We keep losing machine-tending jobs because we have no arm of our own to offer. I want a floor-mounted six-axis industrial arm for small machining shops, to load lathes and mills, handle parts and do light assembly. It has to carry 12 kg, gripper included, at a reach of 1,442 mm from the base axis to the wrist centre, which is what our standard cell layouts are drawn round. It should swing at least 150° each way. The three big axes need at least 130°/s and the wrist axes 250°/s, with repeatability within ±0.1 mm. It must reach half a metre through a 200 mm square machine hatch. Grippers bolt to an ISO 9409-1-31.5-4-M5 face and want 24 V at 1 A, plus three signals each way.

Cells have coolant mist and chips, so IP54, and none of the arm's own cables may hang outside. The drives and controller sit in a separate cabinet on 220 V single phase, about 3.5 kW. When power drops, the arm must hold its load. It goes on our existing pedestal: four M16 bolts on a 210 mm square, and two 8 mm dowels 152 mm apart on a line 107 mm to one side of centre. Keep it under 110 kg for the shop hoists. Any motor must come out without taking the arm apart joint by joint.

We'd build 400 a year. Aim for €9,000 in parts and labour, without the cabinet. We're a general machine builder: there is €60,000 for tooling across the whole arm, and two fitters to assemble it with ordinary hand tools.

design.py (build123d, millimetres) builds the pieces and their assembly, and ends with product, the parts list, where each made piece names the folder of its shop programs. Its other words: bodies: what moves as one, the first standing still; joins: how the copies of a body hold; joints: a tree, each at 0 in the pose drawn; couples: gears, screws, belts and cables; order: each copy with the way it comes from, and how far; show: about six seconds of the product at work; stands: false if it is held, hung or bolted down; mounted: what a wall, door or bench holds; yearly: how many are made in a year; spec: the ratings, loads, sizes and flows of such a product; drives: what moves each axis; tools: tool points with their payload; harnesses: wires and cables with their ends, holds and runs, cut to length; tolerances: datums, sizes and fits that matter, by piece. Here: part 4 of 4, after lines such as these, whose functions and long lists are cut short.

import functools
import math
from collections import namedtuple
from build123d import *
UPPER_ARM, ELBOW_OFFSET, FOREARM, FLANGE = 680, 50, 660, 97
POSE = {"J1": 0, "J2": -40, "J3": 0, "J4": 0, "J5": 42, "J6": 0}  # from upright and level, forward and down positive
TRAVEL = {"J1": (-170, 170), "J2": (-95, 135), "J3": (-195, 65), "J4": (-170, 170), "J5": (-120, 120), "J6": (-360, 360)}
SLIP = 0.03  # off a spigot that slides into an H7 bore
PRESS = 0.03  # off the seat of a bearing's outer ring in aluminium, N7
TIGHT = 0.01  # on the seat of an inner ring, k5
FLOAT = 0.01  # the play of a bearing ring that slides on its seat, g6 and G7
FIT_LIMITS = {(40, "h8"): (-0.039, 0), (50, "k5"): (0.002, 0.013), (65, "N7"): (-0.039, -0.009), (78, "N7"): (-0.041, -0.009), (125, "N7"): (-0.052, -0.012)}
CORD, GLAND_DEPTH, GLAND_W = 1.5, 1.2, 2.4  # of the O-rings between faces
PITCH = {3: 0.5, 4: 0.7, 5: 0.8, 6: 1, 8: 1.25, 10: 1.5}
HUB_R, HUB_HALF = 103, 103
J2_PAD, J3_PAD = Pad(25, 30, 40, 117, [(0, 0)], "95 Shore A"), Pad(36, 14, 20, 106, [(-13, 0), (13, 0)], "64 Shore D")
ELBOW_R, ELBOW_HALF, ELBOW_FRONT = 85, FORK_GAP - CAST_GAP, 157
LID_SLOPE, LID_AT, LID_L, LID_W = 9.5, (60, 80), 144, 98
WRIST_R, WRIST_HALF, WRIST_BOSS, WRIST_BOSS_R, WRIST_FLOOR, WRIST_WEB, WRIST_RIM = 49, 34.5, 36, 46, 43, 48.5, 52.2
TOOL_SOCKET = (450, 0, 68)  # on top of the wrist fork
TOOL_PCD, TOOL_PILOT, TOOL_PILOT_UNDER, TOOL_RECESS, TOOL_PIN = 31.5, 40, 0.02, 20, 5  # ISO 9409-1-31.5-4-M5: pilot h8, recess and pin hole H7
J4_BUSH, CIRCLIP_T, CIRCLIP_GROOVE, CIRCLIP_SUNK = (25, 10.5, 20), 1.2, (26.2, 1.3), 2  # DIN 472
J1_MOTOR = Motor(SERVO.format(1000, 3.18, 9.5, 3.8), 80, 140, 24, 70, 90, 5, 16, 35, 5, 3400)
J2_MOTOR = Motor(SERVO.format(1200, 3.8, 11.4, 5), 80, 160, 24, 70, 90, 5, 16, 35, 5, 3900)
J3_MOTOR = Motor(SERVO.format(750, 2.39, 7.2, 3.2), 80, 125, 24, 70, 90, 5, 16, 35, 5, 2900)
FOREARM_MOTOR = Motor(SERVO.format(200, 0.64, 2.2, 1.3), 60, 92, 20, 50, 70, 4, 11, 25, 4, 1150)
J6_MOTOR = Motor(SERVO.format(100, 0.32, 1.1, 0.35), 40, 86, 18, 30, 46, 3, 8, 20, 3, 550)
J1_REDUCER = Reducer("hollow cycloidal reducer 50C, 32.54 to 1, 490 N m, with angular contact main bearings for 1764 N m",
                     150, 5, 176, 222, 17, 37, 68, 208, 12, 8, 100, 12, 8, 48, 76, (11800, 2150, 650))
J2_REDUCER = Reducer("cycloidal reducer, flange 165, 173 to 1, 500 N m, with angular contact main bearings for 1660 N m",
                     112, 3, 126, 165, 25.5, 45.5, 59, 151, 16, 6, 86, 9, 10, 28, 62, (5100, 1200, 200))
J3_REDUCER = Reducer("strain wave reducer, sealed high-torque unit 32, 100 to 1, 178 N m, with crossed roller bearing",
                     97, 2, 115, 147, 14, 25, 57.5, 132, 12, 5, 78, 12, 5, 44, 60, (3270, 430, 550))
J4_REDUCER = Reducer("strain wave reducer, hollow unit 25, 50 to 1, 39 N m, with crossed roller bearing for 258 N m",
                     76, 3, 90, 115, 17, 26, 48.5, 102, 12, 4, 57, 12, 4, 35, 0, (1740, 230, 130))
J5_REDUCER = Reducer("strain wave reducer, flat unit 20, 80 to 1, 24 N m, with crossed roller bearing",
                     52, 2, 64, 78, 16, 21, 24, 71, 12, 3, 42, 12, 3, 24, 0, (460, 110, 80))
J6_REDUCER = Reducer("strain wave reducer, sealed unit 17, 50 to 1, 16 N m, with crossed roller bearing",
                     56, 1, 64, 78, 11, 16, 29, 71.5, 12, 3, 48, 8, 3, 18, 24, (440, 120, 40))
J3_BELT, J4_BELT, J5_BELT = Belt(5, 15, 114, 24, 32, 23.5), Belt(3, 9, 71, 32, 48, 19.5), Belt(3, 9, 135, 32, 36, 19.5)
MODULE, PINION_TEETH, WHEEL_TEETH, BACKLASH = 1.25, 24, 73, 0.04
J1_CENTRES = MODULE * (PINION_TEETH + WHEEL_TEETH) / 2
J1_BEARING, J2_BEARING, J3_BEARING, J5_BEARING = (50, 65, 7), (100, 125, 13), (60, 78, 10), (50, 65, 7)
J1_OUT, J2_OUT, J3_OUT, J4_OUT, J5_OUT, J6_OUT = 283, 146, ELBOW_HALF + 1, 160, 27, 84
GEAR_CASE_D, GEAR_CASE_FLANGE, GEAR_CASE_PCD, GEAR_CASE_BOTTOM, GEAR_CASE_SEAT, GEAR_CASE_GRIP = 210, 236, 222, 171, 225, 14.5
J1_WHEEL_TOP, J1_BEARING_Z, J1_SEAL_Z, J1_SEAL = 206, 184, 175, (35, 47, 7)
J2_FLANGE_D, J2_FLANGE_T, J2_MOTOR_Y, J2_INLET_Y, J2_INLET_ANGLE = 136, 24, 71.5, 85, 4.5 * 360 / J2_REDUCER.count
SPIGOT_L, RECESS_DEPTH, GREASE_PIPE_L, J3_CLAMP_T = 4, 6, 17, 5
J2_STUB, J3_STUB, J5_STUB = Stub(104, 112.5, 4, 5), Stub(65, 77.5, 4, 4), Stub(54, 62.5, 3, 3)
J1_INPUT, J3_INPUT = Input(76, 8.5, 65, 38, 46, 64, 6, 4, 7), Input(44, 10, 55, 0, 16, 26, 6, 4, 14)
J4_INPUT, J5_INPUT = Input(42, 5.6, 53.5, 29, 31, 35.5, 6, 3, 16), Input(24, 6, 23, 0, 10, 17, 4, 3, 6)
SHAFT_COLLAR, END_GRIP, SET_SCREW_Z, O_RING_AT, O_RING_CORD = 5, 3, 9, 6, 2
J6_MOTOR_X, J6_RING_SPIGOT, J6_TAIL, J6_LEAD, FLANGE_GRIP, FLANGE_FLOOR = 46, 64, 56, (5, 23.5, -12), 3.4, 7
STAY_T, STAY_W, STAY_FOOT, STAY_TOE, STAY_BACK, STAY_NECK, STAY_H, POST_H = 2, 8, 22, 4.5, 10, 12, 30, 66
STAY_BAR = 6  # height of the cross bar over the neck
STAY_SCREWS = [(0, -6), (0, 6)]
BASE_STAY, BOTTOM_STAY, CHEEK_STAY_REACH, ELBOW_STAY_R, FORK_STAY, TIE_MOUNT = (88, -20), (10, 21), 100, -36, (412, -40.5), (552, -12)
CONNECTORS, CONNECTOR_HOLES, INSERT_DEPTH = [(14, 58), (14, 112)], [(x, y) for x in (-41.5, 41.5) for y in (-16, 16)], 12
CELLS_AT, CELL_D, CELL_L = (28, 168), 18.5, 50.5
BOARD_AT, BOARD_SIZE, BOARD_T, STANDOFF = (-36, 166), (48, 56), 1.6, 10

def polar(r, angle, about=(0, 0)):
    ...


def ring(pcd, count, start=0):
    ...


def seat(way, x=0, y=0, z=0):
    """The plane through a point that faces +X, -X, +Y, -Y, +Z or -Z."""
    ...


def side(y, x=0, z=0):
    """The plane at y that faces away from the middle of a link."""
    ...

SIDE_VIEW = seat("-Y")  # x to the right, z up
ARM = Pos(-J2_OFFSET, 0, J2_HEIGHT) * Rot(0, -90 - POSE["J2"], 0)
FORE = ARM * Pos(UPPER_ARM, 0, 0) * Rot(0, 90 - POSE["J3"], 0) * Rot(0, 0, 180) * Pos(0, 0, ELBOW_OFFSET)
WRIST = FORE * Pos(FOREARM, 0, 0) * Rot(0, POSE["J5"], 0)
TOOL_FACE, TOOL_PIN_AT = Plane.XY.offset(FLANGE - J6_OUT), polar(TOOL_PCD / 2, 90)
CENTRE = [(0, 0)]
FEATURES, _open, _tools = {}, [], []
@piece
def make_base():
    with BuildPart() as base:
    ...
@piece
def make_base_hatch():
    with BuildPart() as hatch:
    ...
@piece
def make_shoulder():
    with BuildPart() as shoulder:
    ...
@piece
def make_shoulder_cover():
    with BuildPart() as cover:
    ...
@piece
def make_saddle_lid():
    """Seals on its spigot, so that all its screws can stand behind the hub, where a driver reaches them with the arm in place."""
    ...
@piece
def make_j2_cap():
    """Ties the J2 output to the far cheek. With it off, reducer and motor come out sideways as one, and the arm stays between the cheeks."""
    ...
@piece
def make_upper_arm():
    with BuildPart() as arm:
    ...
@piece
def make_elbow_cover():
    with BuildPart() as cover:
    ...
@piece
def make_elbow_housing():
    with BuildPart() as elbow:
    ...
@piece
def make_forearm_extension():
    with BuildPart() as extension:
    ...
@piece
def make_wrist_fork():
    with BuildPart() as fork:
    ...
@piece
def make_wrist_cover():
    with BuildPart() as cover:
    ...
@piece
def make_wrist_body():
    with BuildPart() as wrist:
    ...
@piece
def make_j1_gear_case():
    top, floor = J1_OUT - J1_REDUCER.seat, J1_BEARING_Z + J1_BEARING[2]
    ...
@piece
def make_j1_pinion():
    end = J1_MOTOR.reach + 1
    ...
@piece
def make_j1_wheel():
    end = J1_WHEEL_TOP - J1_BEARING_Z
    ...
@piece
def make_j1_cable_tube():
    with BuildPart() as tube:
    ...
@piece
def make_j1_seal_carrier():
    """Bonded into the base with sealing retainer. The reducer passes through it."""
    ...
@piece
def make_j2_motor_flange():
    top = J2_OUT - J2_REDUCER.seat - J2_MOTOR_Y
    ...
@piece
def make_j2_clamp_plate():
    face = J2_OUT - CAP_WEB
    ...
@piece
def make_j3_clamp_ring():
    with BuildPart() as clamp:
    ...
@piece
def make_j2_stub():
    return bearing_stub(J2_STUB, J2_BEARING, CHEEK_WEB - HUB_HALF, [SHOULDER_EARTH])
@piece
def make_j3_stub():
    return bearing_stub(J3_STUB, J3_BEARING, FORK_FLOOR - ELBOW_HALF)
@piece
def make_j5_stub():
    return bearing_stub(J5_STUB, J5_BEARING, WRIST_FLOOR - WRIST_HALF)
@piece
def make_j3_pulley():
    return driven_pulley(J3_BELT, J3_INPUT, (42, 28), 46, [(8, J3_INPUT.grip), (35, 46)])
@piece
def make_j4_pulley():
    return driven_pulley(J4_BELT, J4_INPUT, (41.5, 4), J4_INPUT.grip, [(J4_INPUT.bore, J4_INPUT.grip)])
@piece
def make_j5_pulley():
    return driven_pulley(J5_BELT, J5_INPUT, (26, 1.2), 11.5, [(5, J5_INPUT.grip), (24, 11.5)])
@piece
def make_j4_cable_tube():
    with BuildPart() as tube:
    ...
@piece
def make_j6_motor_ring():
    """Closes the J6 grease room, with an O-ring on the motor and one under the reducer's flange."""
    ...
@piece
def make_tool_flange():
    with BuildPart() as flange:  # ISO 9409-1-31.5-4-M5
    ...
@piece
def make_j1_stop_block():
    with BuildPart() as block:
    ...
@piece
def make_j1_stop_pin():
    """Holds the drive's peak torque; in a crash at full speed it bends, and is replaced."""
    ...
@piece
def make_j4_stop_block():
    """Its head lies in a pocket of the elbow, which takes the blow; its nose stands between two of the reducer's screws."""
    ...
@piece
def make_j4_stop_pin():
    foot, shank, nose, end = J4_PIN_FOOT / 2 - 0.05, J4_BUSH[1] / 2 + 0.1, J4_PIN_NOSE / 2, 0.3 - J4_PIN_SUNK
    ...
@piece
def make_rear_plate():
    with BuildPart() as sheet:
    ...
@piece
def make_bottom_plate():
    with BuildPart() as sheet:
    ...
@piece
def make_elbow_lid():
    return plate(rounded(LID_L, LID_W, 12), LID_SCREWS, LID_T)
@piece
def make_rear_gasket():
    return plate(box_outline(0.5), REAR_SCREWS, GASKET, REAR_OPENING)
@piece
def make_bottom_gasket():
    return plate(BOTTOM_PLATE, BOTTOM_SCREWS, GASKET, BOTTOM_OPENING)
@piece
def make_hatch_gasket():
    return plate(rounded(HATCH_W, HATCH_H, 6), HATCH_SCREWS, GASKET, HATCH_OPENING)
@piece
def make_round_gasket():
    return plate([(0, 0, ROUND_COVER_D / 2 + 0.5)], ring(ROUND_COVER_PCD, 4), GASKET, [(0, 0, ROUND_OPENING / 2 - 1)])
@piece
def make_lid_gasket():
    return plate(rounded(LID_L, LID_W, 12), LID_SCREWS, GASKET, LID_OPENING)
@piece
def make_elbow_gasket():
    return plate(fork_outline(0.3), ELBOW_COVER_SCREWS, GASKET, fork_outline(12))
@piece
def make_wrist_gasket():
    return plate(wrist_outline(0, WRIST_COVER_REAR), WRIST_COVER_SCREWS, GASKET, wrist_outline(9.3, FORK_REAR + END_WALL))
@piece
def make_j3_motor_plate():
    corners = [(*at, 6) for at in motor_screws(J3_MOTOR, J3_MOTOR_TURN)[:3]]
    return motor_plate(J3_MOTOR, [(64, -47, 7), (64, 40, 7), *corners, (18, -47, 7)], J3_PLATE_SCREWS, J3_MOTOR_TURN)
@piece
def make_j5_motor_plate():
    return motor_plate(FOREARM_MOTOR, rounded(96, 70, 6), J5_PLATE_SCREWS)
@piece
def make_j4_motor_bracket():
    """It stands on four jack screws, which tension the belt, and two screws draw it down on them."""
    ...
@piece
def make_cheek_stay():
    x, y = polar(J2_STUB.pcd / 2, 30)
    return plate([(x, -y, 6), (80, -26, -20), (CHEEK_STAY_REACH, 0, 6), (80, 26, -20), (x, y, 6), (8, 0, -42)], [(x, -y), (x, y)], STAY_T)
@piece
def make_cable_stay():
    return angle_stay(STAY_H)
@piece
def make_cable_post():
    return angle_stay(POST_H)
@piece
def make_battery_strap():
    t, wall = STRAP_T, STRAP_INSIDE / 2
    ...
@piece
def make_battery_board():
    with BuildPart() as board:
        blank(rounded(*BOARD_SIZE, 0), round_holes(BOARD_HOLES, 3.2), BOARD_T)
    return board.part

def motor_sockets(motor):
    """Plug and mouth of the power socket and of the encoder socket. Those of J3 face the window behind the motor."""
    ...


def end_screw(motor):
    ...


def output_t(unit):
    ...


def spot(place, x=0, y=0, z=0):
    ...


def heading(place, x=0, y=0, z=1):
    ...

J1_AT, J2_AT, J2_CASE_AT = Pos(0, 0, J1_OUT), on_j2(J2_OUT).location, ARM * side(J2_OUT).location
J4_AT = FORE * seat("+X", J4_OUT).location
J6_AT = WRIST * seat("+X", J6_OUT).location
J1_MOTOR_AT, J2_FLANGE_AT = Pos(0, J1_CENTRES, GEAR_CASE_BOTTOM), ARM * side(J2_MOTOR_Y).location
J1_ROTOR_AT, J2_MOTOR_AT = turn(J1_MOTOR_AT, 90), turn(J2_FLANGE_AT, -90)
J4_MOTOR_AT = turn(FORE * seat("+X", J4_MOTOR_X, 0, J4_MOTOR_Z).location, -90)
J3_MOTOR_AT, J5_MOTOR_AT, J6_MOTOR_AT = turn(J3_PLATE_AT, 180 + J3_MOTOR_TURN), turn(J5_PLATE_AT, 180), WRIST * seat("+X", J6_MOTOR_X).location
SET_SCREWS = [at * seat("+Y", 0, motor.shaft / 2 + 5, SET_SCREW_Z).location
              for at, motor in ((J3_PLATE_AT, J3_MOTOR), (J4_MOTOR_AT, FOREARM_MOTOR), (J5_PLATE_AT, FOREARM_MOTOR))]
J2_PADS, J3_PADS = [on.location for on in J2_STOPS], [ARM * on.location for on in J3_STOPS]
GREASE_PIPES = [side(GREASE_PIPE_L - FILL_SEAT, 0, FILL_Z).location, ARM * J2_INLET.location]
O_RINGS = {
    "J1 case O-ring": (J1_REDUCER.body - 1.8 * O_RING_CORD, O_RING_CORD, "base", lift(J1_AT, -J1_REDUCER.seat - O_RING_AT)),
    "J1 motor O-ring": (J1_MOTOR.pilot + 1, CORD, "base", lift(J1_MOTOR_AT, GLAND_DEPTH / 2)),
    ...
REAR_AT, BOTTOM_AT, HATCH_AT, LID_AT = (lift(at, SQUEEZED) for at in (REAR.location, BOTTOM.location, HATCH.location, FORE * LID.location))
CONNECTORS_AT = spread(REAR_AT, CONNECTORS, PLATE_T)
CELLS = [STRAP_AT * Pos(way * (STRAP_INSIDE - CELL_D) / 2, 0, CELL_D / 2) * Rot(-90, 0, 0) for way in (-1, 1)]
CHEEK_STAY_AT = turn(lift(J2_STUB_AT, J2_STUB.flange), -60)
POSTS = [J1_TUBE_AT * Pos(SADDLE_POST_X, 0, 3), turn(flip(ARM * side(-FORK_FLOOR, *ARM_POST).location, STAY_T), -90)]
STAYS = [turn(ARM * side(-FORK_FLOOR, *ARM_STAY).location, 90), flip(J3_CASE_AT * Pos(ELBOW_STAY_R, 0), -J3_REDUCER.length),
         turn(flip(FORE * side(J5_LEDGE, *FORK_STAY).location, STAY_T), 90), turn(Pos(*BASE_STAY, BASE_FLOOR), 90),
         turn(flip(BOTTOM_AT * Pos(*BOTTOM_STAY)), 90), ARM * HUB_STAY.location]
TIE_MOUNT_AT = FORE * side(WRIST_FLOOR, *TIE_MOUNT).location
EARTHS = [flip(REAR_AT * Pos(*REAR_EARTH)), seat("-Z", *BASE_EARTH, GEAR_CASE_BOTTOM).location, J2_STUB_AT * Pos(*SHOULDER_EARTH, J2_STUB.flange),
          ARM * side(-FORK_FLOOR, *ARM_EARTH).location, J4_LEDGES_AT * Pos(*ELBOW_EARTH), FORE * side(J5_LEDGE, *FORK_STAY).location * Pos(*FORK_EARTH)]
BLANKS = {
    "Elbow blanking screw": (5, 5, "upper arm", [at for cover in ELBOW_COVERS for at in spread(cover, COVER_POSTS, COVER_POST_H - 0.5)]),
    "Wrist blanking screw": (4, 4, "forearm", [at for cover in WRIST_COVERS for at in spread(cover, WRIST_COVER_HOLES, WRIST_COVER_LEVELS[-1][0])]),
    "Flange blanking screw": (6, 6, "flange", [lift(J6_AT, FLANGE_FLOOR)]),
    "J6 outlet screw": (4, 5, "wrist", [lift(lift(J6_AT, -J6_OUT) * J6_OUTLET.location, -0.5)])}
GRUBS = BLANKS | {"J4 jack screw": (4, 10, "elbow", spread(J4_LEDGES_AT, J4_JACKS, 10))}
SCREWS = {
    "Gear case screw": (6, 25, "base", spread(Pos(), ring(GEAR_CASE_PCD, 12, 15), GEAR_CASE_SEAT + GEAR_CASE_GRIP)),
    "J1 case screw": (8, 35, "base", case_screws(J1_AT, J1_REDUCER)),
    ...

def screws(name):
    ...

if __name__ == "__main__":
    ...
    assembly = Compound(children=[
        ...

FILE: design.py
        *screws("J1 tube screw"),  # J1 tube screw
        *screws("J2 case screw"),  # J2 case screw
        *screws("J2 motor screw"),  # J2 motor screw
        *screws("J2 gear screw"),  # J2 gear screw
        *screws("J2 output screw"),  # J2 output screw
        *screws("J2 stub screw"),  # J2 stub screw
        *screws("J2 cap screw"),  # J2 cap screw
        *screws("J2 pad screw"),  # J2 pad screw
        *screws("J3 case screw"),  # J3 case screw
        *screws("J3 motor screw"),  # J3 motor screw
        *screws("J3 plate screw"),  # J3 plate screw
        *screws("J3 pulley screw"),  # J3 pulley screw
        *screws("J3 output screw"),  # J3 output screw
        *screws("J3 stub screw"),  # J3 stub screw
        *screws("J3 pad screw"),  # J3 pad screw
        *screws("J4 stop screw"),  # J4 stop screw
        *screws("J4 case screw"),  # J4 case screw
        *screws("J4 motor screw"),  # J4 motor screw
        *screws("J4 bracket screw"),  # J4 bracket screw
        *screws("J4 pulley screw"),  # J4 pulley screw
        *screws("J4 output screw"),  # J4 output screw
        *screws("Fork screw"),  # Fork screw
        *screws("J5 case screw"),  # J5 case screw
        *screws("J5 motor screw"),  # J5 motor screw
        *screws("J5 plate screw"),  # J5 plate screw
        *screws("J5 pulley screw"),  # J5 pulley screw
        *screws("J5 output screw"),  # J5 output screw
        *screws("J5 stub screw"),  # J5 stub screw
        *screws("J6 case screw"),  # J6 case screw
        *screws("J6 motor screw"),  # J6 motor screw
        *screws("J6 generator screw"),  # J6 generator screw
        *screws("J6 output screw"),  # J6 output screw
        *screws("Hatch screw"),  # Hatch screw
        *screws("Rear plate screw"),  # Rear plate screw
        *screws("Bottom plate screw"),  # Bottom plate screw
        *screws("Connector screw"),  # Connector screw
        *screws("Strap screw"),  # Strap screw
        *screws("Rear earth screw"),  # Rear earth screw
        *screws("Base earth screw"),  # Base earth screw
        *screws("Shoulder earth screw"),  # Shoulder earth screw
        *screws("Arm earth screw"),  # Arm earth screw
        *screws("Elbow earth screw"),  # Elbow earth screw
        *screws("Fork earth screw"),  # Fork earth screw
        *screws("Standoff screw"),  # Standoff screw
        *screws("Board screw"),  # Board screw
        *screws("Bottom stay screw"),  # Bottom stay screw
        *screws("Saddle post screw"),  # Saddle post screw
        *screws("Hub stay screw"),  # Hub stay screw
        *screws("Arm post screw"),  # Arm post screw
        *screws("Tie mount screw"),  # Tie mount screw
        *screws("Arm stay screw"),  # Arm stay screw
        *screws("Elbow stay screw"),  # Elbow stay screw
        *screws("Fork stay screw"),  # Fork stay screw
        *screws("Base stay screw"),  # Base stay screw
        *screws("Saddle lid screw"),  # Saddle lid screw
        *screws("Elbow lid screw"),  # Elbow lid screw
        *screws("Shoulder cover screw"),  # Shoulder cover screw
        *screws("Elbow cover screw"),  # Elbow cover screw
        *screws("Wrist cover screw"),  # Wrist cover screw
    ])


# ---- Parts list
WHITE, BLACK = "#f1f1ea paint", "#2f3032 paint"
CASTING, ALUMINIUM, SHEET_ALUMINIUM, STEEL, MILD_STEEL, SHEET_STEEL, GEAR_STEEL, NBR = (
    "aluminium A356", "aluminium 6061-T6", "aluminium 5052-H32", "steel C45", "mild steel S235", "steel DC01", "alloy steel 42CrMo4", "rubber NBR")

# The foundry's step includes the T6 heat treatment of the castings
MADE = [
    (CASTING, BLACK, ["Base", "Base hatch"]),
    (CASTING, WHITE, ["Shoulder", "Upper arm", "Elbow cover", "Elbow housing", "Forearm extension", "Wrist fork", "Wrist cover", "Wrist body"]),
    (ALUMINIUM, WHITE, ["Shoulder cover", "Saddle lid", "J2 cap", "J6 motor ring"]),
    (ALUMINIUM, "aluminium", ["J1 gear case", "J2 motor flange", "J2 stub", "J3 stub", "J5 stub", "J4 cable tube", "J4 motor bracket", "J5 motor plate"]),
    (ALUMINIUM, "anodised aluminium", ["J1 seal carrier", "J3 pulley", "J4 pulley", "J5 pulley"]),
    (SHEET_ALUMINIUM, WHITE, ["Elbow lid"]),
    (STEEL, "blackened steel", ["Tool flange", "J1 cable tube", "J2 clamp plate", "J3 clamp ring", "J4 stop block"]),
    (MILD_STEEL, "blackened steel", ["J1 stop block", "J3 motor plate"]),
    (GEAR_STEEL, "steel", ["J1 pinion", "J1 wheel"]),
    (GEAR_STEEL, "blackened steel", ["J1 stop pin", "J4 stop pin"]),
    (MILD_STEEL, BLACK, ["Rear plate", "Bottom plate"]),
    (SHEET_STEEL, BLACK, ["Battery strap"]),
    (MILD_STEEL, "zinc steel", ["Cheek stay", "Cable stay", "Cable post"]),
    (NBR, "black rubber", ["Rear gasket", "Bottom gasket", "Hatch gasket", "Round gasket", "Lid gasket", "Elbow gasket", "Wrist gasket"]),
    ("FR4", "green plastic", ["Battery board"])]
Drive = namedtuple("Drive", "on moves at motor reducer ratio rated peak speed")
# Ratios are of the reducer's input to the joint. At J3 and J4 the flexspline stands with the motor, which adds one turn.
AXES = {
    "J1": Drive("base", "shoulder", J1_AT, J1_MOTOR, J1_REDUCER, 32.54, 250, 660, 200),
    "J2": Drive("shoulder", "upper arm", ARM * SIDE_VIEW.location, J2_MOTOR, J2_REDUCER, -173, 500, 1250, 150),
    "J3": Drive("upper arm", "elbow", ARM * Pos(UPPER_ARM, 0) * SIDE_VIEW.location, J3_MOTOR, J3_REDUCER, 101, 178, 433, 200),
    "J4": Drive("elbow", "forearm", J4_AT, FOREARM_MOTOR, J4_REDUCER, 51, 36, 98, 330),
    "J5": Drive("forearm", "wrist", WRIST * seat("+Y").location, FOREARM_MOTOR, J5_REDUCER, -80, 24, 51, 360),
    "J6": Drive("wrist", "flange", J6_AT, J6_MOTOR, J6_REDUCER, -50, 12, 34, 600)}
INPUTS = {"J1": (J1_INPUT, J1_MOTOR_AT), "J3": (J3_INPUT, J3_MOTOR_AT), "J4": (J4_INPUT, J4_MOTOR_AT), "J5": (J5_INPUT, J5_MOTOR_AT)}
BELTS = {"J3": J3_BELT, "J4": J4_BELT, "J5": J5_BELT}
BEARINGS = {"J1": (J1_BEARING, 52), "J2": (J2_BEARING, 310), "J3": (J3_BEARING, 104), "J5": (J5_BEARING, 52)}


def thread(d, start, end, pitch=None, male=False):
    return {"male": male, "d": d, "pitch": pitch or PITCH[d], "from": list(start), "to": list(end)}


def threads(points, d, top, bottom):
    return [thread(d, (x, y, top), (x, y, bottom)) for x, y in points]


def made(name, material, finish):
    folder = name.lower().replace(" ", "_")
    taps = [thread(f["d"], spot(f["on"].location, *at), spot(f["on"].location, *at, -f["depth"]), f["pitch"])
            for f in FEATURES.get("make_" + folder, []) if f["kind"] == "tap" for at in f["points"]]
    return {"folder": folder, "material": material, "finish": finish, **({"threads": taps} if taps else {})}


def bought(name, material, finish, grams, **more):
    return {"bought": name, "material": material, "finish": finish, "grams": round(grams, 1), **more}


PIECES = {name: made(name, material, finish) for material, finish, names in MADE for name in names}
PIECES |= {name: {"bought": f"ISO4762 M{d}x{length}"} for name, (d, length, _, _) in SCREWS.items()}
for name in SCREWS:
    PIECES[name]["finish"] = "zinc steel" if "cover" in name or "lid" in name else "blackened steel"
PIECES |= {name: {"bought": f"ISO4026 M{d}x{length}", "finish": "blackened steel"} for name, (d, length, _, _) in GRUBS.items()}
PIECES |= {name: bought(f"O-ring {int(inside)} x {cord} NBR", NBR, "black rubber", inside * cord ** 2 / 320) for name, (inside, cord, _, _) in O_RINGS.items()}
for j, axis in AXES.items():
    motor, unit = axis.motor, axis.reducer
    PIECES[f"{j} motor"] = bought(motor.name, "steel", "black paint", 0.8 * motor.grams)
    PIECES[f"{j} rotor"] = bought(motor.name, "steel", "steel", 0.2 * motor.grams, threads=threads(CENTRE, end_screw(motor), motor.reach, motor.reach - 2.5 * end_screw(motor)))
    PIECES[f"{j} reducer case"] = bought(unit.name, "alloy steel", "blackened steel", unit.grams[0])
    PIECES[f"{j} reducer output"] = bought(unit.name, "bearing steel", "steel", unit.grams[1],
                                           threads=threads(ring(unit.out_pcd, unit.out_count), unit.out_screw, 0, 3 - output_t(unit)))
    PIECES[f"{j} reducer input"] = bought(unit.name, "alloy steel", "steel", unit.grams[2])
for j, (hub, _) in INPUTS.items():
    PIECES[f"{j} reducer input"]["threads"] = threads(ring(hub.pcd, hub.count), hub.screw, 0, -1.75 * hub.screw)
PIECES["J3 reducer case"]["threads"] = threads([(ELBOW_STAY_R + x, y) for x, y in STAY_SCREWS], 4, -J3_REDUCER.length, 8 - J3_REDUCER.length)
for j, belt in BELTS.items():
    length = belt.pitch * belt.teeth
    PIECES[f"{j} belt"] = bought(f"timing belt HTD {belt.pitch}M, {belt.width} wide, endless, {length} long, {belt.teeth} teeth",
                                 "rubber", "black rubber", length * belt.width * belt.pitch / 1350, flexible=True)
    PIECES[f"{j} motor pulley"] = bought(f"timing pulley HTD {belt.pitch}M, {belt.driver} teeth, {belt.width} mm belt, bore {AXES[j].motor.shaft}, keyway",
                                         "aluminium", "aluminium", 2.2 * belt.pitch ** 2,
                                         threads=[thread(4, *[(0, AXES[j].motor.shaft / 2 + r, SET_SCREW_Z) for r in (6, 0)])])
for j, (size, grams) in BEARINGS.items():
    for which in ("outer", "inner"):
        PIECES[f"{j} bearing {which} ring"] = bought("thin section ball bearing {} x {} x {}, radial, sealed, clearance C3".format(*size), "bearing steel", "ground steel", grams / 2)
HEAVY_DUTY = "heavy-duty bulkhead connector, size 10 B, 42 crimp contacts, 250 V 10 A"
PIECES |= {
    "J1 shaft seal": bought("rotary shaft seal {} x {} x {}, type A, nbr".format(*J1_SEAL), NBR, "black rubber", 12),
    "J1 pinion washer": bought("shaft end washer 5.3 x 21 x 2, hardened", "steel", "blackened steel", 5.1),
    "J1 V-ring": bought("V-ring axial shaft seal V-220L, for shafts of 210 to 235, nbr", NBR, "black rubber", 22),
    "J4 stop bush": bought("polyurethane spring bush {} x {} x {}, 95 Shore A".format(*J4_BUSH), "TPU", "black rubber", 9.7),
    "J4 stop circlip": bought("bore circlip DIN 472 25 x 1.2, groove 26.2 x 1.3", "spring steel", "blackened spring steel", 1.5),
    "Pulley set screw": {"bought": "ISO4026 M4x5"},
    "Fork dowel": {"bought": "ISO2338 6x16"},
    "Grease plug": bought("screw plug DIN908 M10x1, steel, hexagon socket 5", "steel", "blackened steel", 7, threads=[thread(10, (0, 0, 0), (0, 0, -8), 1, True)]),
    "Grease pipe": bought("grease nipple extension, taper M10x1 to M10x1, 17 long, hexagon socket 5", "steel", "blackened steel", 17,
                          threads=[thread(10, (0, 0, 0), (0, 0, -8), 1, True), thread(10, (0, 0, GREASE_PIPE_L), (0, 0, GREASE_PIPE_L - 10), 1)]),
    **{f"{j} stop pad": bought(f"polyurethane bumper {pad.radial} x {pad.across} x {pad.thick}, {pad.hardness}, with steel washers for M4 moulded in",
                               "TPU", "black rubber", math.prod(pad[:3]) / 880) for j, pad in (("J2", J2_PAD), ("J3", J3_PAD))},
    "J1 stop sleeve": bought("polyurethane bush 14 x 20 x 18, 95 Shore A", "TPU", "black rubber", 3.6),
    "Connector housing": bought(HEAVY_DUTY, "aluminium", BLACK, 130),
    "Connector insert": bought(HEAVY_DUTY, "PC", "grey plastic", 70),
    "Tool socket": bought("tool signal receptacle, M12 with 8 contacts and leads, screen tag on the shell, M16x1.5 mounting thread, 30 V 2 A", "brass", "nickel", 18, threads=[thread(16, (0, 0, 0), (0, 0, -12), 1.5, True)]),
    "Encoder cell": bought("primary cell ER18505 3.6 V in an insulating sleeve, with leads and plug, encoder backup", "steel", "blue plastic", 30),
    "Standoff": bought("brass spacer pillar, 10 long, tapped M3 right through", "brass", "brass", 1.6, threads=threads(CENTRE, 3, STANDOFF, 0)),
    "Tie mount": bought("cable tie mount 22 x 10 for an M4 screw", "PA6", "white plastic", 0.7)}


def copies(*names):
    """The copies of screws, copies named with their number, and single pieces."""
    sets = SCREWS | GRUBS
    return [copy for name in names for copy in (
        [f"{name}-{k + 1}" for k in range(len(sets[name][-1]))] if name in sets else [name] if name[-1].isdigit() or name[0] == "@" else [name + "-1"])]


BODIES = {
    "base": ["Base"],
    "shoulder": ["Shoulder", "J1 reducer output", "J1 cable tube", "Shoulder cover-1", "Shoulder cover-2", "Saddle lid", "Round gasket-1", "Round gasket-2",
                 "Cable post-1", "J2 clamp plate", "J2 stub", "Cheek stay", "J2 bearing inner ring", "J2 reducer output", "J2 stop pad-1", "J2 stop pad-2",
                 "J2 cap", "Grease plug-3", "Grease plug-4"],
    "upper arm": ["Upper arm", "J2 reducer case", "J2 motor flange", "J2 motor", "J2 bearing outer ring", "Cable stay-6", "Elbow cover-1",
                  "Elbow cover-2", "Elbow gasket-1", "Elbow gasket-2", "J3 motor", "J3 motor plate", "J3 belt", "J3 reducer output", "J3 clamp ring",
                  "J3 stub", "J3 bearing inner ring", "J3 stop pad-1", "J3 stop pad-2", "Cable stay-1", "Cable post-2", "Grease pipe-2", "Grease plug-2"],
    "elbow": ["Elbow housing", "J3 reducer case", "J3 bearing outer ring", "Elbow lid", "Lid gasket", "J4 motor", "J4 motor bracket",
              "J4 belt", "J4 reducer case", "Cable stay-2", "J4 stop block"],
    "forearm": ["Forearm extension", "Wrist fork", "J4 reducer output", "J4 cable tube", "Fork dowel-1", "Fork dowel-2", "Wrist cover-1", "Wrist cover-2",
                "Wrist gasket-1", "Wrist gasket-2", "Tool socket", "Tie mount", "J5 motor", "J5 motor plate", "J5 belt", "J5 reducer case", "J5 stub",
                "J5 bearing inner ring", "Cable stay-3", "J4 stop pin", "J4 stop bush", "J4 stop circlip"],
    "wrist": ["Wrist body", "J5 reducer output", "J5 bearing outer ring", "J6 motor ring", "J6 motor", "J6 reducer case"],
    "flange": ["Tool flange", "J6 reducer output"],
    "J1 input": ["J1 reducer input", "J1 wheel", "J1 bearing inner ring"],
    "J1 rotor": ["J1 rotor", "J1 pinion", "J1 pinion washer"],
    **{f"{j} rotor": [f"{j} rotor", f"{j} reducer input"] for j in ("J2", "J6")},
    **{f"{j} input": [f"{j} reducer input", f"{j} pulley"] for j in BELTS},
    **{f"{j} rotor": [f"{j} rotor", f"{j} motor pulley", f"Pulley set screw-{k + 1}"] for k, j in enumerate(BELTS)}}


def hinge(name, on, moves, at, along, **more):
    return {"name": name, "type": "hinge", "on": on, "moves": moves, "at": spot(at), "axis": heading(along), **more}


JOINTS = [hinge(j, a.on, a.moves, a.at, a.at, range=[end - POSE[j] for end in TRAVEL[j]]) for j, a in AXES.items()]
JOINTS += [hinge("J2 rotor", "upper arm", "J2 rotor", J2_MOTOR_AT, AXES["J2"].at), hinge("J6 rotor", "wrist", "J6 rotor", J6_MOTOR_AT, J6_AT)]
for j, (_, motor_at) in INPUTS.items():
    JOINTS += [hinge(f"{j} input", AXES[j].on, f"{j} input", AXES[j].at, AXES[j].at), hinge(f"{j} rotor", AXES[j].on, f"{j} rotor", motor_at, AXES[j].at)]
COUPLES = [{"follows": f"{j} input" if j in INPUTS else f"{j} rotor", "drive": j, "ratio": a.ratio,
            "between": copies(f"{j} reducer input", f"{j} reducer {'case' if j in ('J2', 'J3') else 'output'}"), "unit": True} for j, a in AXES.items()]
COUPLES += [{"follows": "J1 rotor", "drive": "J1 input", "ratio": -WHEEL_TEETH / PINION_TEETH, "between": copies("J1 pinion", "J1 wheel")}]
COUPLES += [{"follows": f"{j} rotor", "drive": f"{j} input", "ratio": belt.driven / belt.driver,
             "between": copies(f"{j} motor pulley", f"{j} pulley"), "belt": f"{j} belt-1"} for j, belt in BELTS.items()]


# ---- Wiring
# Drives, brake outputs and the stop circuit, which cuts the drives and lets the brakes fall in, are in the cabinet.
# Power insert, 220 V three-phase from one servo drive an axis: U, V, W, earth and a pair for the 24 V brake (0.4 A), six pins a motor,
#   with the rated amps in FEEDS. From its leading earth contact an AWG16 chain bonds the rear plate and every link, about 0.07 ohm to the wrist.
# Signal insert: to each encoder a screened cable with a pair for 5 V, 0.15 A, and a data pair; to the tool socket one for 24 V, 1 A,
#   one for the inputs and one for the outputs. Each screen has its own pin, and is earthed in the cabinet. Fine cores are folded double in its contacts.
#   The tool socket's eight contacts take the eight cores; the screens are soldered to the tag on its shell.
# Battery board, 3.6 V from two cells, 0.7 mA: a screened pair to J1, and one that is looped from J2 on to J6, in contacts crimped for two cores.
# No cable is thicker than 3.8, which bears 528 degrees of twist a metre and flexing on R28.5. J1 twists 342 along its axis and J4 450;
#   J2, J3 and J5 are crossed in a coil round the axis. In the J6 leads the single wires lie round the screened pair.
FEEDS = {"J1": ("AWG18", 5), "J2": ("AWG18", 5.8), "J3": ("AWG20", 4.2), "J4": ("AWG24", 1.6), "J5": ("AWG24", 1.6), "J6": ("AWG26", 1.1)}
TOOL_CABLES = [(1, 0.14, [("TOOL 24V", "brown", 1), ("TOOL 0V", "blue", 1)]),  # first pin, mm2, cores
               (3, 0.08, [("TOOL IN1", "white", 0.3), ("TOOL IN2", "green", 0.3), ("TOOL IN3", "yellow", 0.3)]),
               (6, 0.08, [("TOOL OUT1", "black", 0.3), ("TOOL OUT2", "pink", 0.3), ("TOOL OUT3", "red", 0.3)])]
SCREEN = ("SCREEN", "grey", 0)
BACKUP_CORES = [("VBAT", "orange", 0.001), ("GND", "brown", 0.001)]
J6_PLUGS = {"J6 motor": ("Micro-Fit 2x3", FORE * seat("+X", 484, 44.5, 35).location), "J6 encoder": ("Micro-Fit 2x4", FORE * seat("+X", 484, 44.5, -31).location)}
TOOL_PLUG_AT = FORE * seat("+Z", 462, -24, 10).location
EARTHED = {"Rear": (0, 1, 0), "Base": (1, 0, 0), "Shoulder": (0, -1, 0), "Arm": (-1, 0, 0), "Elbow": (-1, 0, 0), "Fork": (1, -1, 0)}  # the way that each lug points
BOND = "AWG16 PTFE 600 V green-yellow"


def power_wires(j):
    size, amps = FEEDS[j]
    return [(f"{j} U", f"{size} PTFE 600 V red", amps), (f"{j} V", f"{size} PTFE 600 V white", amps), (f"{j} W", f"{size} PTFE 600 V black", amps),
            ("PE", f"{'AWG20' if j == 'J6' else size} PTFE 600 V green-yellow", 0), (f"{j} BRAKE+", "AWG26 PTFE yellow", 0.4), (f"{j} BRAKE-", "AWG26 PTFE blue", 0.4)]


def encoder_cores(j):
    return [(f"{j} 5V", "red", 0.15), (f"{j} 0V", "black", 0.15), (f"{j} SD+", "blue", 0.02), (f"{j} SD-", "violet", 0.02)]


def screened(cores, start, end, mm2=0.08):
    """start and end: the plug, the pin of the first core and that of the screen."""
    return {"kind": f"{len(cores)}x{mm2} screened robot cable FEP", "from": start[0], "to": end[0],
            "cores": [*[[name, str(start[1] + k), str(end[1] + k), colour, amps] for k, (name, colour, amps) in enumerate(cores)],
                      ["SCREEN", str(start[2]), str(end[2]), "grey", 0]]}


def singles(cores):
    return [(name, f"AWG26 PTFE {colour}", amps) for name, colour, amps in cores]


def wired(wires, start, start_pin, end, end_pin):
    return [[name, f"{start}.{start_pin + k}", f"{end}.{end_pin + k}", kind, amps] for k, (name, kind, amps) in enumerate(wires)]


def plug(on, by, place, mouth=(0, 0, 0), out=(0, 0, 1), row=(1, 0, 0), **more):
    return {"on": on, "by": by, "at": spot(place, *mouth), "out": heading(place, *out), "row": heading(place, *row), **more}


def tie(copy, place, at, along):
    return {"tie": copy, "at": spot(place, *at), "along": heading(place, *along)}


def led(place, *points):
    return [spot(place, *point) for point in points]


def braided(*via):
    return {"via": list(via), "cover": "braid"}


ENDS = {
    **{name: plug(f"Connector housing-{k + 1}", "heavy-duty 42", CONNECTORS_AT[k], (0, 0, -INSERT_DEPTH), (0, 0, -1), drawn=f"Connector insert-{k + 1}",
                  amps=10, keyed="coding pins") for k, name in enumerate(("power", "signal"))},
    **{f"{name} earth": plug(f"{name} earth screw-1", "ring M4", at, out=way, row=(0, 0, 1)) for (name, way), at in zip(EARTHED.items(), EARTHS)},
    "backup": {"board": "Battery board-1", "ref": "J3"},
    "tool": plug("Wrist fork-1", "Micro-Fit 2x5", TOOL_PLUG_AT, out=(0, 0, -1), mates="Tool leads.plug"),
    **{end: plug("Wrist fork-1", by, at, out=(0, 0, -1), mates=f"J6 leads.{end}") for end, (by, at) in J6_PLUGS.items()}}
CHAIN = ["power.PE", *[f"{name} earth.1" for name in EARTHED]]
WIRES = [["PE", start, end, BOND, 0] for start, end in zip(CHAIN, CHAIN[1:])] + wired(singles([SCREEN]), "backup", 4, "signal", 42)
ENCODERS = [f"{j} encoder" for j in AXES]
CABLES = [screened(encoder_cores(j), ("signal", 5 * k + 1, 5 * k + 5), (f"{j} encoder", 4, 8)) for k, j in enumerate(AXES)]
CABLES += [screened(BACKUP_CORES, (start, 1, 3), (end, 1, 8 if end in J6_PLUGS else 3)) for start, end in zip(["backup", "backup", *ENCODERS[1:]], ENCODERS)]
CABLES += [screened(cores, ("signal", 30 + pin, 39 + k), ("tool", pin, 10 if k else 9), mm2) for k, (pin, mm2, cores) in enumerate(TOOL_CABLES)]
for k, j in enumerate(AXES):
    feed = wired(power_wires(j), "power", 6 * k + 1, f"{j} motor", 1)
    if j == "J6":  # the wrist is bonded on from the fork
        feed[3][1] = CHAIN[-1]
    WIRES += feed
for j, at in zip(AXES, (J1_MOTOR_AT, J2_MOTOR_AT, J3_MOTOR_AT, J4_MOTOR_AT, J5_MOTOR_AT)):
    ENDS |= {f"{j} {end}": plug(f"{j} motor-1", by, at * mouth.location) for end, (by, mouth) in zip(("motor", "encoder"), motor_sockets(AXES[j].motor))}
HOLDS = {
    "box": tie("Cable stay-4", STAYS[3], (STAY_BACK + 9.3, -7.5, STAY_H - STAY_BAR / 2), (0, 1, 0)),
    "base": tie("Cable stay-5", STAYS[4], (STAY_BACK + 9.3, -2, STAY_H - STAY_BAR / 2), (0, 1, 1)),
    "saddle": tie("Cable post-1", POSTS[0], (STAY_BACK + 9.3, -8, POST_H - 1), (0, -1, 1)),
    "cheek": tie("Cheek stay-1", CHEEK_STAY_AT, (CHEEK_STAY_REACH, 0, STAY_T + 8.7), (*polar(1, 135), 0)),
    "hub": tie("Cable stay-6", STAYS[5], (STAY_BACK + 9, -5, STAY_H - STAY_BAR), (0, -1, -1)),
    "arm": tie("Cable post-2", POSTS[1], (STAY_BACK + 8.3, -7.5, POST_H - STAY_BAR / 2), (0, 1, -1)),
    **{name: tie(f"Cable stay-{k + 1}", STAYS[k], (STAY_BACK + r, way * 7.5, STAY_H - STAY_BAR / 2), (0, way, 0))
       for k, (name, r, way) in enumerate((("fork", 7.6, -1), ("elbow", 7.6, -1), ("forearm", 6.9, 1)))}}
RUNS = [
    braided("power", 165, [160, 45, 45], "box"), braided("signal", 178, [160, 12, 100], "box"),
    ["Rear earth", 178, [195, -44, 58], "box"], braided("backup", 225, [160, -48, 140], [160, -25, 65], "box"),
    ["box", 95, "J1 motor"], ["box", 108, [70, 12, 48], [62, 55, 45], "J1 encoder"], ["box", 180, [62, -25, 80], [72, -48, 145], "Base earth"],
    braided("box", 91, [40, 0, 30], "base"),
    braided("base", 342, [0, 0, 165], [0, 0, 295], "saddle"), braided("saddle", 235, [-18, -70, 348], [-45, -120, 352], "cheek"), ["cheek", 115, [-32, -126, 450], "Shoulder earth"],
    braided("cheek", 440, *led(ARM, (27, -133, -63), (61, -133, -20), (60, -139, 33), (18, -148, 63), (-32, -154, 45), (-44, -156, -5), (-6, -132, -30)), "hub"),
    *[["hub", length, *led(ARM, (50, -78, 10), (30, -76, 62)), end] for length, end in ((170, "J2 motor"), (168, "J2 encoder"))],
    {"via": ["hub", 522, *led(ARM, (56, -68, 18), (72, -25, 10), (110, 0, 0), (380, -5, -30)), "arm"], "cover": "spiral"},
    ["arm", 100, *led(ARM, (468, -72, -12)), "J3 motor"], ["arm", 205, *led(ARM, (464, -78, -30), (456, -116, -8), (458, -100, 26), (468, -62, 10)), "J3 encoder"], ["arm", 140, *led(ARM, (470, -95, 15)), "Arm earth"],
    braided("arm", 145, *led(ARM, (478, -100, -10)), "fork"),
    braided("fork", 365, *led(ARM, (630, -122, 25), (691, -122, 33), (708, -112, 5), (682, -90, -10)), *led(FORE, (-28, 50, -62), (-22, 10, -76)), "elbow"),
    *[["elbow", 190, *led(FORE, (22, way * 24, -28), (-10, way * 44, -22), (-28, way * 18, -16)), end] for way, end in ((0.7, "J4 motor"), (1, "J4 encoder"))],
    ["elbow", 150, *led(FORE, (35, 30, -5), (30, 42, 40)), "Elbow earth"],
    braided("elbow", 450, *led(FORE, (45, -2, -16), (84, 0, 0), (174, 0, 0), (350, 4, -8)), "forearm"),
    ["forearm", 100, "J5 motor"], ["forearm", 95, "J5 encoder"], ["forearm", 92, "tool"], ["forearm", 112, "J6 motor"], ["forearm", 92, "J6 encoder"],
    ["forearm", 65, "Fork earth"]]
HARNESSES = [
    {"name": "Arm", "after": "Bottom plate screw-1", "ends": ENDS, "holds": HOLDS, "runs": RUNS, "wires": WIRES, "cables": CABLES},
    {"name": "J6 leads", "after": "Tie mount screw-1", "cables": [screened(encoder_cores("J6")[2:], ("J6 encoder", 6, 8), ("motor", 11, 13), 0.05)],
     "wires": wired(power_wires("J6"), "J6 motor", 1, "motor", 1) + wired(singles(BACKUP_CORES), "J6 encoder", 1, "motor", 7) + wired(singles(encoder_cores("J6")[:2]), "J6 encoder", 4, "motor", 9),
     "holds": {"tip": tie("Tie mount-1", TIE_MOUNT_AT, (0, 10, 9), (1, -0.15, 0.1)),
               "wrist": tie("J6 motor-1", J6_MOTOR_AT, (23, 14, -56), (-0.1, 0.5, 1))},
     "ends": {**{end: plug("Wrist fork-1", by, at, mates=f"Arm.{end}") for end, (by, at) in J6_PLUGS.items()},
              "motor": plug("J6 motor-1", "lead", J6_MOTOR_AT, J6_LEAD, (0, 0, -1), pitch=1)},
     "runs": [["J6 motor", 94, "tip"], ["J6 encoder", 65, "tip"], ["wrist", 52, "motor"],
              braided("tip", 280, *led(FORE, (603, 58, -7), (637, 62, 13), (667, 58, 10), (674, 39, -11), (649, 26, -17), (634, 24, 8)), "wrist")]},
    {"name": "Tool leads", "after": "Tool socket-1", "runs": [["plug", 60, "socket"], ["plug", 56, "shell"]],
     "wires": wired(singles([core for _, _, cores in TOOL_CABLES for core in cores]), "plug", 1, "socket", 1) + wired(singles([SCREEN, SCREEN]), "plug", 9, "shell", 1),
     "ends": {"plug": plug("Wrist fork-1", "Micro-Fit 2x5", TOOL_PLUG_AT, mates="Arm.tool", fitted_in_place=True),
              "socket": plug("Tool socket-1", "lead", FORE * Pos(*TOOL_SOCKET), (0, 0, -12), (0, 0, -1), pitch=1.1),
              "shell": plug("Tool socket-1", "solder", FORE * Pos(*TOOL_SOCKET), (0, -5.5, -12), (0, 0, -1), pitch=1.5)}},
    *[{"name": f"Cell {k} lead", "after": "Strap screw-1", "runs": [["cell", 100, spot(at, 0, -20, CELL_L / -2 - 4), "board"]],
       "ends": {"cell": plug(f"Encoder cell-{k}", "lead", at, (0, -5, -CELL_L / 2), (0, 0, -1), pitch=2.5),
                "board": {"board": "Battery board-1", "ref": f"J{k}", "keyed": "label"}},
       "wires": wired([(f"CELL{k}", "AWG26 red", 0.02), ("GND", "AWG26 black", 0.02)], "cell", 1, "board", 1)} for k, at in enumerate(CELLS, 1)]]


# ---- Order of assembly
UP, DOWN, FAR, NEAR, BEHIND, AHEAD = [0, 0, 1], [0, 0, -1], [0, 1, 0], [0, -1, 0], [1, 0, 0], [-1, 0, 0]
UP_ARM, OUTWARD, INWARD, NOSE = heading(ARM, 1, 0, 0), heading(J4_AT), heading(J4_AT, z=-1), heading(J6_AT)


def moved(way, by):
    return [round(by * v, 3) for v in way]


def first(*names):
    return {"put": copies(*names)}


def put(way, travel, *names):
    return {"put": copies(*names), "from": way, "travel": travel}


def drive_in(*names):
    """One step for each way that these screws point."""
    steps = []
    for name in names:
        length, _, places = (SCREWS | GRUBS)[name][-3:]
        ways = {}
        for copy, at in zip(copies(name), places):
            ways.setdefault(tuple(heading(at)), []).append(copy)
        steps += [{"put": batch, "from": list(way), "travel": length + 5} for way, batch in ways.items()]
    return steps


def group(name, *steps):
    return {"group": name, "steps": list(steps)}


def reducer(j):
    return [f"{j} reducer {part}" for part in ("case", "output", "input")[:2 + (j in INPUTS)]]


def servo(j):
    return f"{j} motor", f"{j} rotor"


def bearing(j):
    return f"{j} bearing outer ring", f"{j} bearing inner ring"


def belt_motor(j, mount, shaft):
    k = list(BELTS).index(j)
    return group(f"{j} motor set", first(*servo(j)), put(shaft, 40, f"{j} motor pulley"), put(heading(SET_SCREWS[k]), 12, f"Pulley set screw-{k + 1}"),
                 put(shaft, 45, mount), *drive_in(f"{j} motor screw"))


def stretched_on(name):
    return {"put": copies(name), "in_place": "wound"}


# The J1 motor goes in and out from below; the J2 drive through the far cheek, with the arm slung
# The earth screws are loosened again for their lugs when the harness is laid
ORDER = [
    first("Base"), put(UP, 300, "Cable stay-4"), *drive_in("Base stay screw"),
    group("gear case", first("J1 gear case"), put(UP, 80, "J1 shaft seal"), *drive_in("Base earth screw")),
    put(UP, 120, "@gear case"), *drive_in("Gear case screw"),
    group("J1 reducer set", first(*reducer("J1")), stretched_on("J1 case O-ring"), put(DOWN, 20, "J1 wheel"), *drive_in("J1 wheel screw"), put(DOWN, 20, *bearing("J1"))),
    put(UP, 110, "@J1 reducer set"), *drive_in("J1 case screw"),
    group("J1 motor set", first(*servo("J1")), put(UP, 40, "J1 pinion"), put(UP, 10, "J1 pinion washer"), *drive_in("J1 pinion screw"),
          put(UP, 50, "J1 motor O-ring")),
    put(DOWN, 240, "@J1 motor set"), *drive_in("J1 motor screw"), stretched_on("J1 inlet O-ring"), put(NEAR, 35, "Grease pipe-1"), put(NEAR, 20, "Grease plug-1"),

    put(UP, 20, "J1 seal carrier"), put(UP, 20, "J1 V-ring"),
    group("J1 stop", first("J1 stop pin"), put(UP, 35, "J1 stop block")), put(UP, 60, "@J1 stop"), put(UP, 30, "J1 stop sleeve"),
    put(UP, 20, "J1 output O-ring"), put(UP, 40, "Shoulder"), *drive_in("J1 output screw"), put(FAR, 20, "Grease plug-3"),
    put(UP, 330, "J1 tube O-ring"), put(UP, 450, "J1 cable tube"), *drive_in("J1 tube screw"),
    put(UP, 330, "Cable post-1"), *drive_in("Saddle post screw"),
    *[put(heading(at), 20, f"J2 stop pad-{k}") for k, at in enumerate(J2_PADS, 1)], *drive_in("J2 pad screw"),
    group("upper arm", first("Upper arm"), put(NEAR, 30, *bearing("J2")), *[put(heading(at), 20, f"J3 stop pad-{k}") for k, at in enumerate(J3_PADS, 1)],
          *drive_in("J3 pad screw")),
    group("J2 reducer set", first(*reducer("J2")), stretched_on("J2 case O-ring")),
    group("J2 drive", first(*servo("J2")), put(FAR, 40, "J2 reducer input"), *drive_in("J2 gear screw"), put(FAR, 70, "J2 motor O-ring"),
          put(FAR, 70, "J2 motor flange"), *drive_in("J2 motor screw"), put(FAR, 80, "@J2 reducer set")),
    group("J2 clamp", first("J2 clamp plate"), stretched_on("J2 output O-ring"), put(FAR, 20, "Grease plug-4")),
    put(UP, 240, "@upper arm"), put(FAR, 280, "@J2 drive"), *drive_in("J2 case screw"),
    *[put(heading(GREASE_PIPES[1]), 35, copy) for copy in ("Grease pipe-2", "Grease plug-2")],
    put(FAR, 40, "J2 cap"), put(FAR, 50, "@J2 clamp"), *drive_in("J2 output screw", "J2 cap screw"),
    {"put": ["Cable stay-6"], "path": [moved(NEAR, 3), moved(heading(STAYS[5], 1, 0, 0), 3), moved(NEAR, 110)]}, *drive_in("Hub stay screw"),
    put(NEAR, 100, "J2 stub"), {"put": ["Cheek stay-1"], "path": [moved(NEAR, 30), moved(heading(CHEEK_STAY_AT, -1, 0, 0), 80), moved(NEAR, 40)]},
    *drive_in("J2 stub screw", "Shoulder earth screw"),
    group("J3 reducer set", first(*reducer("J3")), put(NEAR, 20, "Cable stay-2"), *drive_in("Elbow stay screw")),
    group("J4 reducer set", first(*reducer("J4")), put(INWARD, 20, "J4 pulley"), *drive_in("J4 pulley screw")),
    group("elbow", first("Elbow housing"), put(FAR, 110, "@J3 reducer set"), *drive_in("J3 case screw"), put(NEAR, 20, *bearing("J3")),
          put(OUTWARD, 90, "@J4 reducer set"), *drive_in("J4 case screw"), put(OUTWARD, 20, "J4 stop block"), *drive_in("J4 stop screw", "Elbow earth screw"),
          stretched_on("J4 belt")),
    put(UP_ARM, 200, "@elbow"), put(FAR, 50, "J3 clamp ring"), *drive_in("J3 output screw"), put(NEAR, 60, "J3 stub"), *drive_in("J3 stub screw"),
    put(FAR, 50, "J3 pulley"), *drive_in("J3 pulley screw"),
    belt_motor("J3", "J3 motor plate", FAR), put(FAR, 170, "@J3 motor set"), stretched_on("J3 belt"), *drive_in("J3 plate screw"),
    put(NEAR, 40, "Cable stay-1"), put(NEAR, 100, "Cable post-2"), *drive_in("Arm stay screw", "Arm post screw", "Arm earth screw"),
    group("J4 stop", first("J4 stop pin"), put(INWARD, 40, "J4 stop bush")),
    group("extension", first("Forearm extension"), put(INWARD, 50, "@J4 stop"), put(INWARD, 20, "J4 stop circlip")),
    put(OUTWARD, 30, "@extension"), put(OUTWARD, 300, "J4 cable tube"), *drive_in("J4 output screw"),
    put(OUTWARD, 20, "Fork dowel-1", "Fork dowel-2"), put(OUTWARD, 20, "Fork O-ring"), put(OUTWARD, 30, "Wrist fork"), *drive_in("Fork screw"),
    group("wrist", first("Wrist body"), put(NEAR, 20, *bearing("J5"))),
    put(OUTWARD, 120, "@wrist"), put(FAR, 40, *reducer("J5")), *drive_in("J5 case screw", "J5 output screw"),
    put(NEAR, 40, "J5 stub"), *drive_in("J5 stub screw"), put(FAR, 20, "J5 pulley"), *drive_in("J5 pulley screw"),
    belt_motor("J5", "J5 motor plate", FAR), put(FAR, 120, "@J5 motor set"), stretched_on("J5 belt"), *drive_in("J5 plate screw"),
    group("J6 motor set", first(*servo("J6")), put(NOSE, 30, "J6 reducer input"), *drive_in("J6 generator screw"), put(NOSE, 40, "J6 motor O-ring"),
          put(NOSE, 40, "J6 motor ring"), *drive_in("J6 motor screw"), put(NOSE, 20, "J6 case O-ring")),
    group("flange", first("Tool flange"), stretched_on("J6 output O-ring")),
    put(NOSE, 110, "@J6 motor set"), put(NOSE, 40, *reducer("J6")), *drive_in("J6 case screw"), put(NOSE, 20, "@flange"), *drive_in("J6 output screw"),
    put(NEAR, 60, "Cable stay-3"), put(NEAR, 20, "Tie mount"), *drive_in("Fork stay screw", "Fork earth screw", "Tie mount screw"), put(UP_ARM, 20, "Tool socket"),
    group("bottom plate", first("Bottom plate"), put(UP, 20, "Cable stay-5"), *drive_in("Bottom stay screw")),
    put(DOWN, 20, "Bottom gasket"), put(DOWN, 90, "@bottom plate"), *drive_in("Bottom plate screw"),
    # The harness is laid here, by hand through the open saddle and the empty elbow. The J4 motor is plugged above the rim, and lowered into its belt.
    belt_motor("J4", "J4 motor bracket", OUTWARD),
    {"put": ["@J4 motor set"], "path": [moved(UP_ARM, 17.5), moved(OUTWARD, 16.5), moved(UP_ARM, 90)]}, *drive_in("J4 jack screw", "J4 bracket screw"),
    group("saddle lid", first("Saddle lid"), stretched_on("Saddle O-ring")),
    {"put": ["@saddle lid"], "path": [moved(UP, 16), moved(BEHIND, 200)]}, *drive_in("Saddle lid screw"),
    group("rear plate", first("Rear plate"), put(BEHIND, 30, "Connector housing-1", "Connector insert-1"), put(BEHIND, 30, "Connector housing-2", "Connector insert-2"),
          *drive_in("Connector screw"), put(AHEAD, 20, *[f"Standoff-{k + 1}" for k in range(4)]), *drive_in("Standoff screw"), put(AHEAD, 20, "Battery board"),
          *drive_in("Board screw"), put(AHEAD, 30, "Encoder cell-1", "Encoder cell-2"), put(AHEAD, 30, "Battery strap"), *drive_in("Strap screw", "Rear earth screw")),
    put(BEHIND, 20, "Rear gasket"), put(BEHIND, 45, "@rear plate"), *drive_in("Rear plate screw"),
    put(AHEAD, 40, "Hatch gasket"), put(AHEAD, 40, "Base hatch"), *drive_in("Hatch screw"),
    put(heading(LID_AT), 20, "Lid gasket"), put(heading(LID_AT), 20, "Elbow lid"), *drive_in("Elbow lid screw"),
    *[put(way, 30, f"{name}-{k + 1}") for k, way in enumerate((NEAR, FAR))
      for name in ("Round gasket", "Shoulder cover", "Elbow gasket", "Elbow cover", "Wrist gasket", "Wrist cover")],
    *drive_in("Shoulder cover screw", "Elbow cover screw", "Wrist cover screw", *BLANKS)]


def reach_to(seconds, *angles):
    return {"move": {j: angle - POSE[j] for j, angle in zip(AXES, angles)}, "seconds": seconds}


def on_skin(mouth, d, depth=1):
    return spot(mouth.location, d / 2, 0, -depth)


def fitted(*features, datums=()):
    """Bands for seats: a point on the skin, the band of the size, and the zone of the position from the datums."""
    return {"general": "ISO 2768-mK", "features": [dict(zip(("at", "size", "position"), feature)) for feature in features],
            **({"datums": list(datums)} if datums else {})}


def off_nominal(mouth, d, fit, off):
    """A point on a seat that is drawn so far off its nominal size, and the limits of its fit from the size as drawn."""
    return on_skin(mouth, d + off), [round(limit - off, 3) for limit in FIT_LIMITS[d, fit]]


def slip_seat(mouth, d, zone):
    return on_skin(mouth, d), "H7", zone


def press_seat(mouth, d, zone):
    return *off_nominal(mouth, d, "N7", -PRESS), zone


def coaxial(mouth, d, *seats):
    """A drive's face and pilot are the datums; the seats are placed from them."""
    return fitted((on_skin(mouth, d), "H7"), *seats, datums=(on_skin(mouth, d + 3, 0), on_skin(mouth, d)))


# Bearing and stub seats are cut in the set-up of their datum. The J1 motor's seat is clocked from the turned bores; the gears would bind 0.11 closer
TOLERANCES = {
    "J1 gear case": coaxial(seat("+Z", z=J1_OUT - J1_REDUCER.seat), J1_REDUCER.body, slip_seat(seat("+Z", z=J1_BEARING_Z + 4), J1_BEARING[1] + FLOAT, 0.03),
                            slip_seat(seat("-Z", 0, J1_CENTRES, GEAR_CASE_BOTTOM + GLAND_DEPTH), J1_MOTOR.pilot, 0.05)),
    "Shoulder": fitted((on_skin(seat("+Z", z=J1_OUT), J1_REDUCER.out), "H7")),
    "J1 wheel": fitted((on_skin(Plane.XY, J1_INPUT.pilot - SLIP), "h6"), off_nominal(Plane.XY.offset(J1_WHEEL_TOP - J1_BEARING_Z), J1_BEARING[0], "k5", TIGHT)),
    "J2 motor flange": fitted((on_skin(seat("-Z"), J2_FLANGE_D - SLIP), "h6")),
    "Upper arm": coaxial(side(J2_OUT - J2_REDUCER.seat - J2_FLANGE_T), J2_FLANGE_D, press_seat(side(-HUB_HALF), J2_BEARING[1], 0.04)),
    "Elbow housing": coaxial(side(J3_REDUCER.seat - J3_OUT, 0, -ELBOW_OFFSET), J3_REDUCER.body, press_seat(side(ELBOW_HALF, 0, -ELBOW_OFFSET), J3_BEARING[1], 0.035)),
    "Wrist fork": coaxial(side(-WRIST_FLOOR, FOREARM), J5_REDUCER.body, slip_seat(side(WRIST_FLOOR, FOREARM), J5_STUB.d, 0.03)),
    "Wrist body": coaxial(side(-J5_OUT - 1.5), J5_REDUCER.out, press_seat(side(WRIST_HALF), J5_BEARING[1], 0.03)),
    "Tool flange": fitted(off_nominal(TOOL_FACE, TOOL_PILOT, "h8", -TOOL_PILOT_UNDER), (on_skin(TOOL_FACE, TOOL_RECESS), "H7"),
                          (on_skin(Plane(TOOL_FACE.location * Pos(*TOOL_PIN_AT)), TOOL_PIN), "H7"))}

product = {
    "name": "Six-axis industrial robot arm, 1442 mm reach, 12 kg",
    "yearly": 400,
    "pieces": PIECES,
    "bodies": {body: copies(*names, *[name for name, row in (SCREWS | GRUBS | O_RINGS).items() if row[-2] == body]) for body, names in BODIES.items()},
    "joins": [[*copies(a, b), "press"] for a, b in (
        ("J1 shaft seal", "J1 gear case"), ("J1 bearing inner ring", "J1 wheel"), ("J2 bearing outer ring", "Upper arm"),
        ("J3 bearing outer ring", "Elbow housing"), ("J5 bearing outer ring", "Wrist body"),
        ("J1 stop pin", "Base"), ("J1 stop pin", "J1 stop block"), ("J1 stop pin", "J1 stop sleeve"),
        ("J4 stop pin", "J4 stop bush"), ("Fork dowel-1", "Forearm extension"), ("Fork dowel-2", "Forearm extension"))]
    + [[*copies("J1 seal carrier", "Base"), "glue"], [*copies("J1 V-ring", "J1 seal carrier"), "press"], [*copies("J4 stop circlip", "Forearm extension"), "snap"]],
    "joints": JOINTS,
    "couples": COUPLES,
    "drives": [{"joint": j, "by": copies(*servo(j)), "rated": a.rated, "peak": a.peak, "speed": a.speed, "brake": True} for j, a in AXES.items()],
    "tools": [{"on": "Tool flange-1", "at": spot(WRIST, FLANGE), "payload_kg": 12}],
    "tolerances": TOLERANCES,
    "order": ORDER,
    "harnesses": HARNESSES,
    "show": [reach_to(1.4, -65, 25, 5, 0, 60, 0), reach_to(0.6, -65, 42, 10, 0, 38, 90), reach_to(0.6, -65, 20, 0, 0, 70, 90),
             reach_to(1.8, 110, 10, 10, 90, -60, -180), reach_to(0.7, 100, 35, -25, 90, -75, -280), reach_to(1.6, *POSE.values())],
    "stands": False,
    "mounted": ["Base-1"],
    "spec": {"grams": 90000, "volts": 220, "watts": 3500, "ip": 54},  # the mass and the IP number are estimates
}
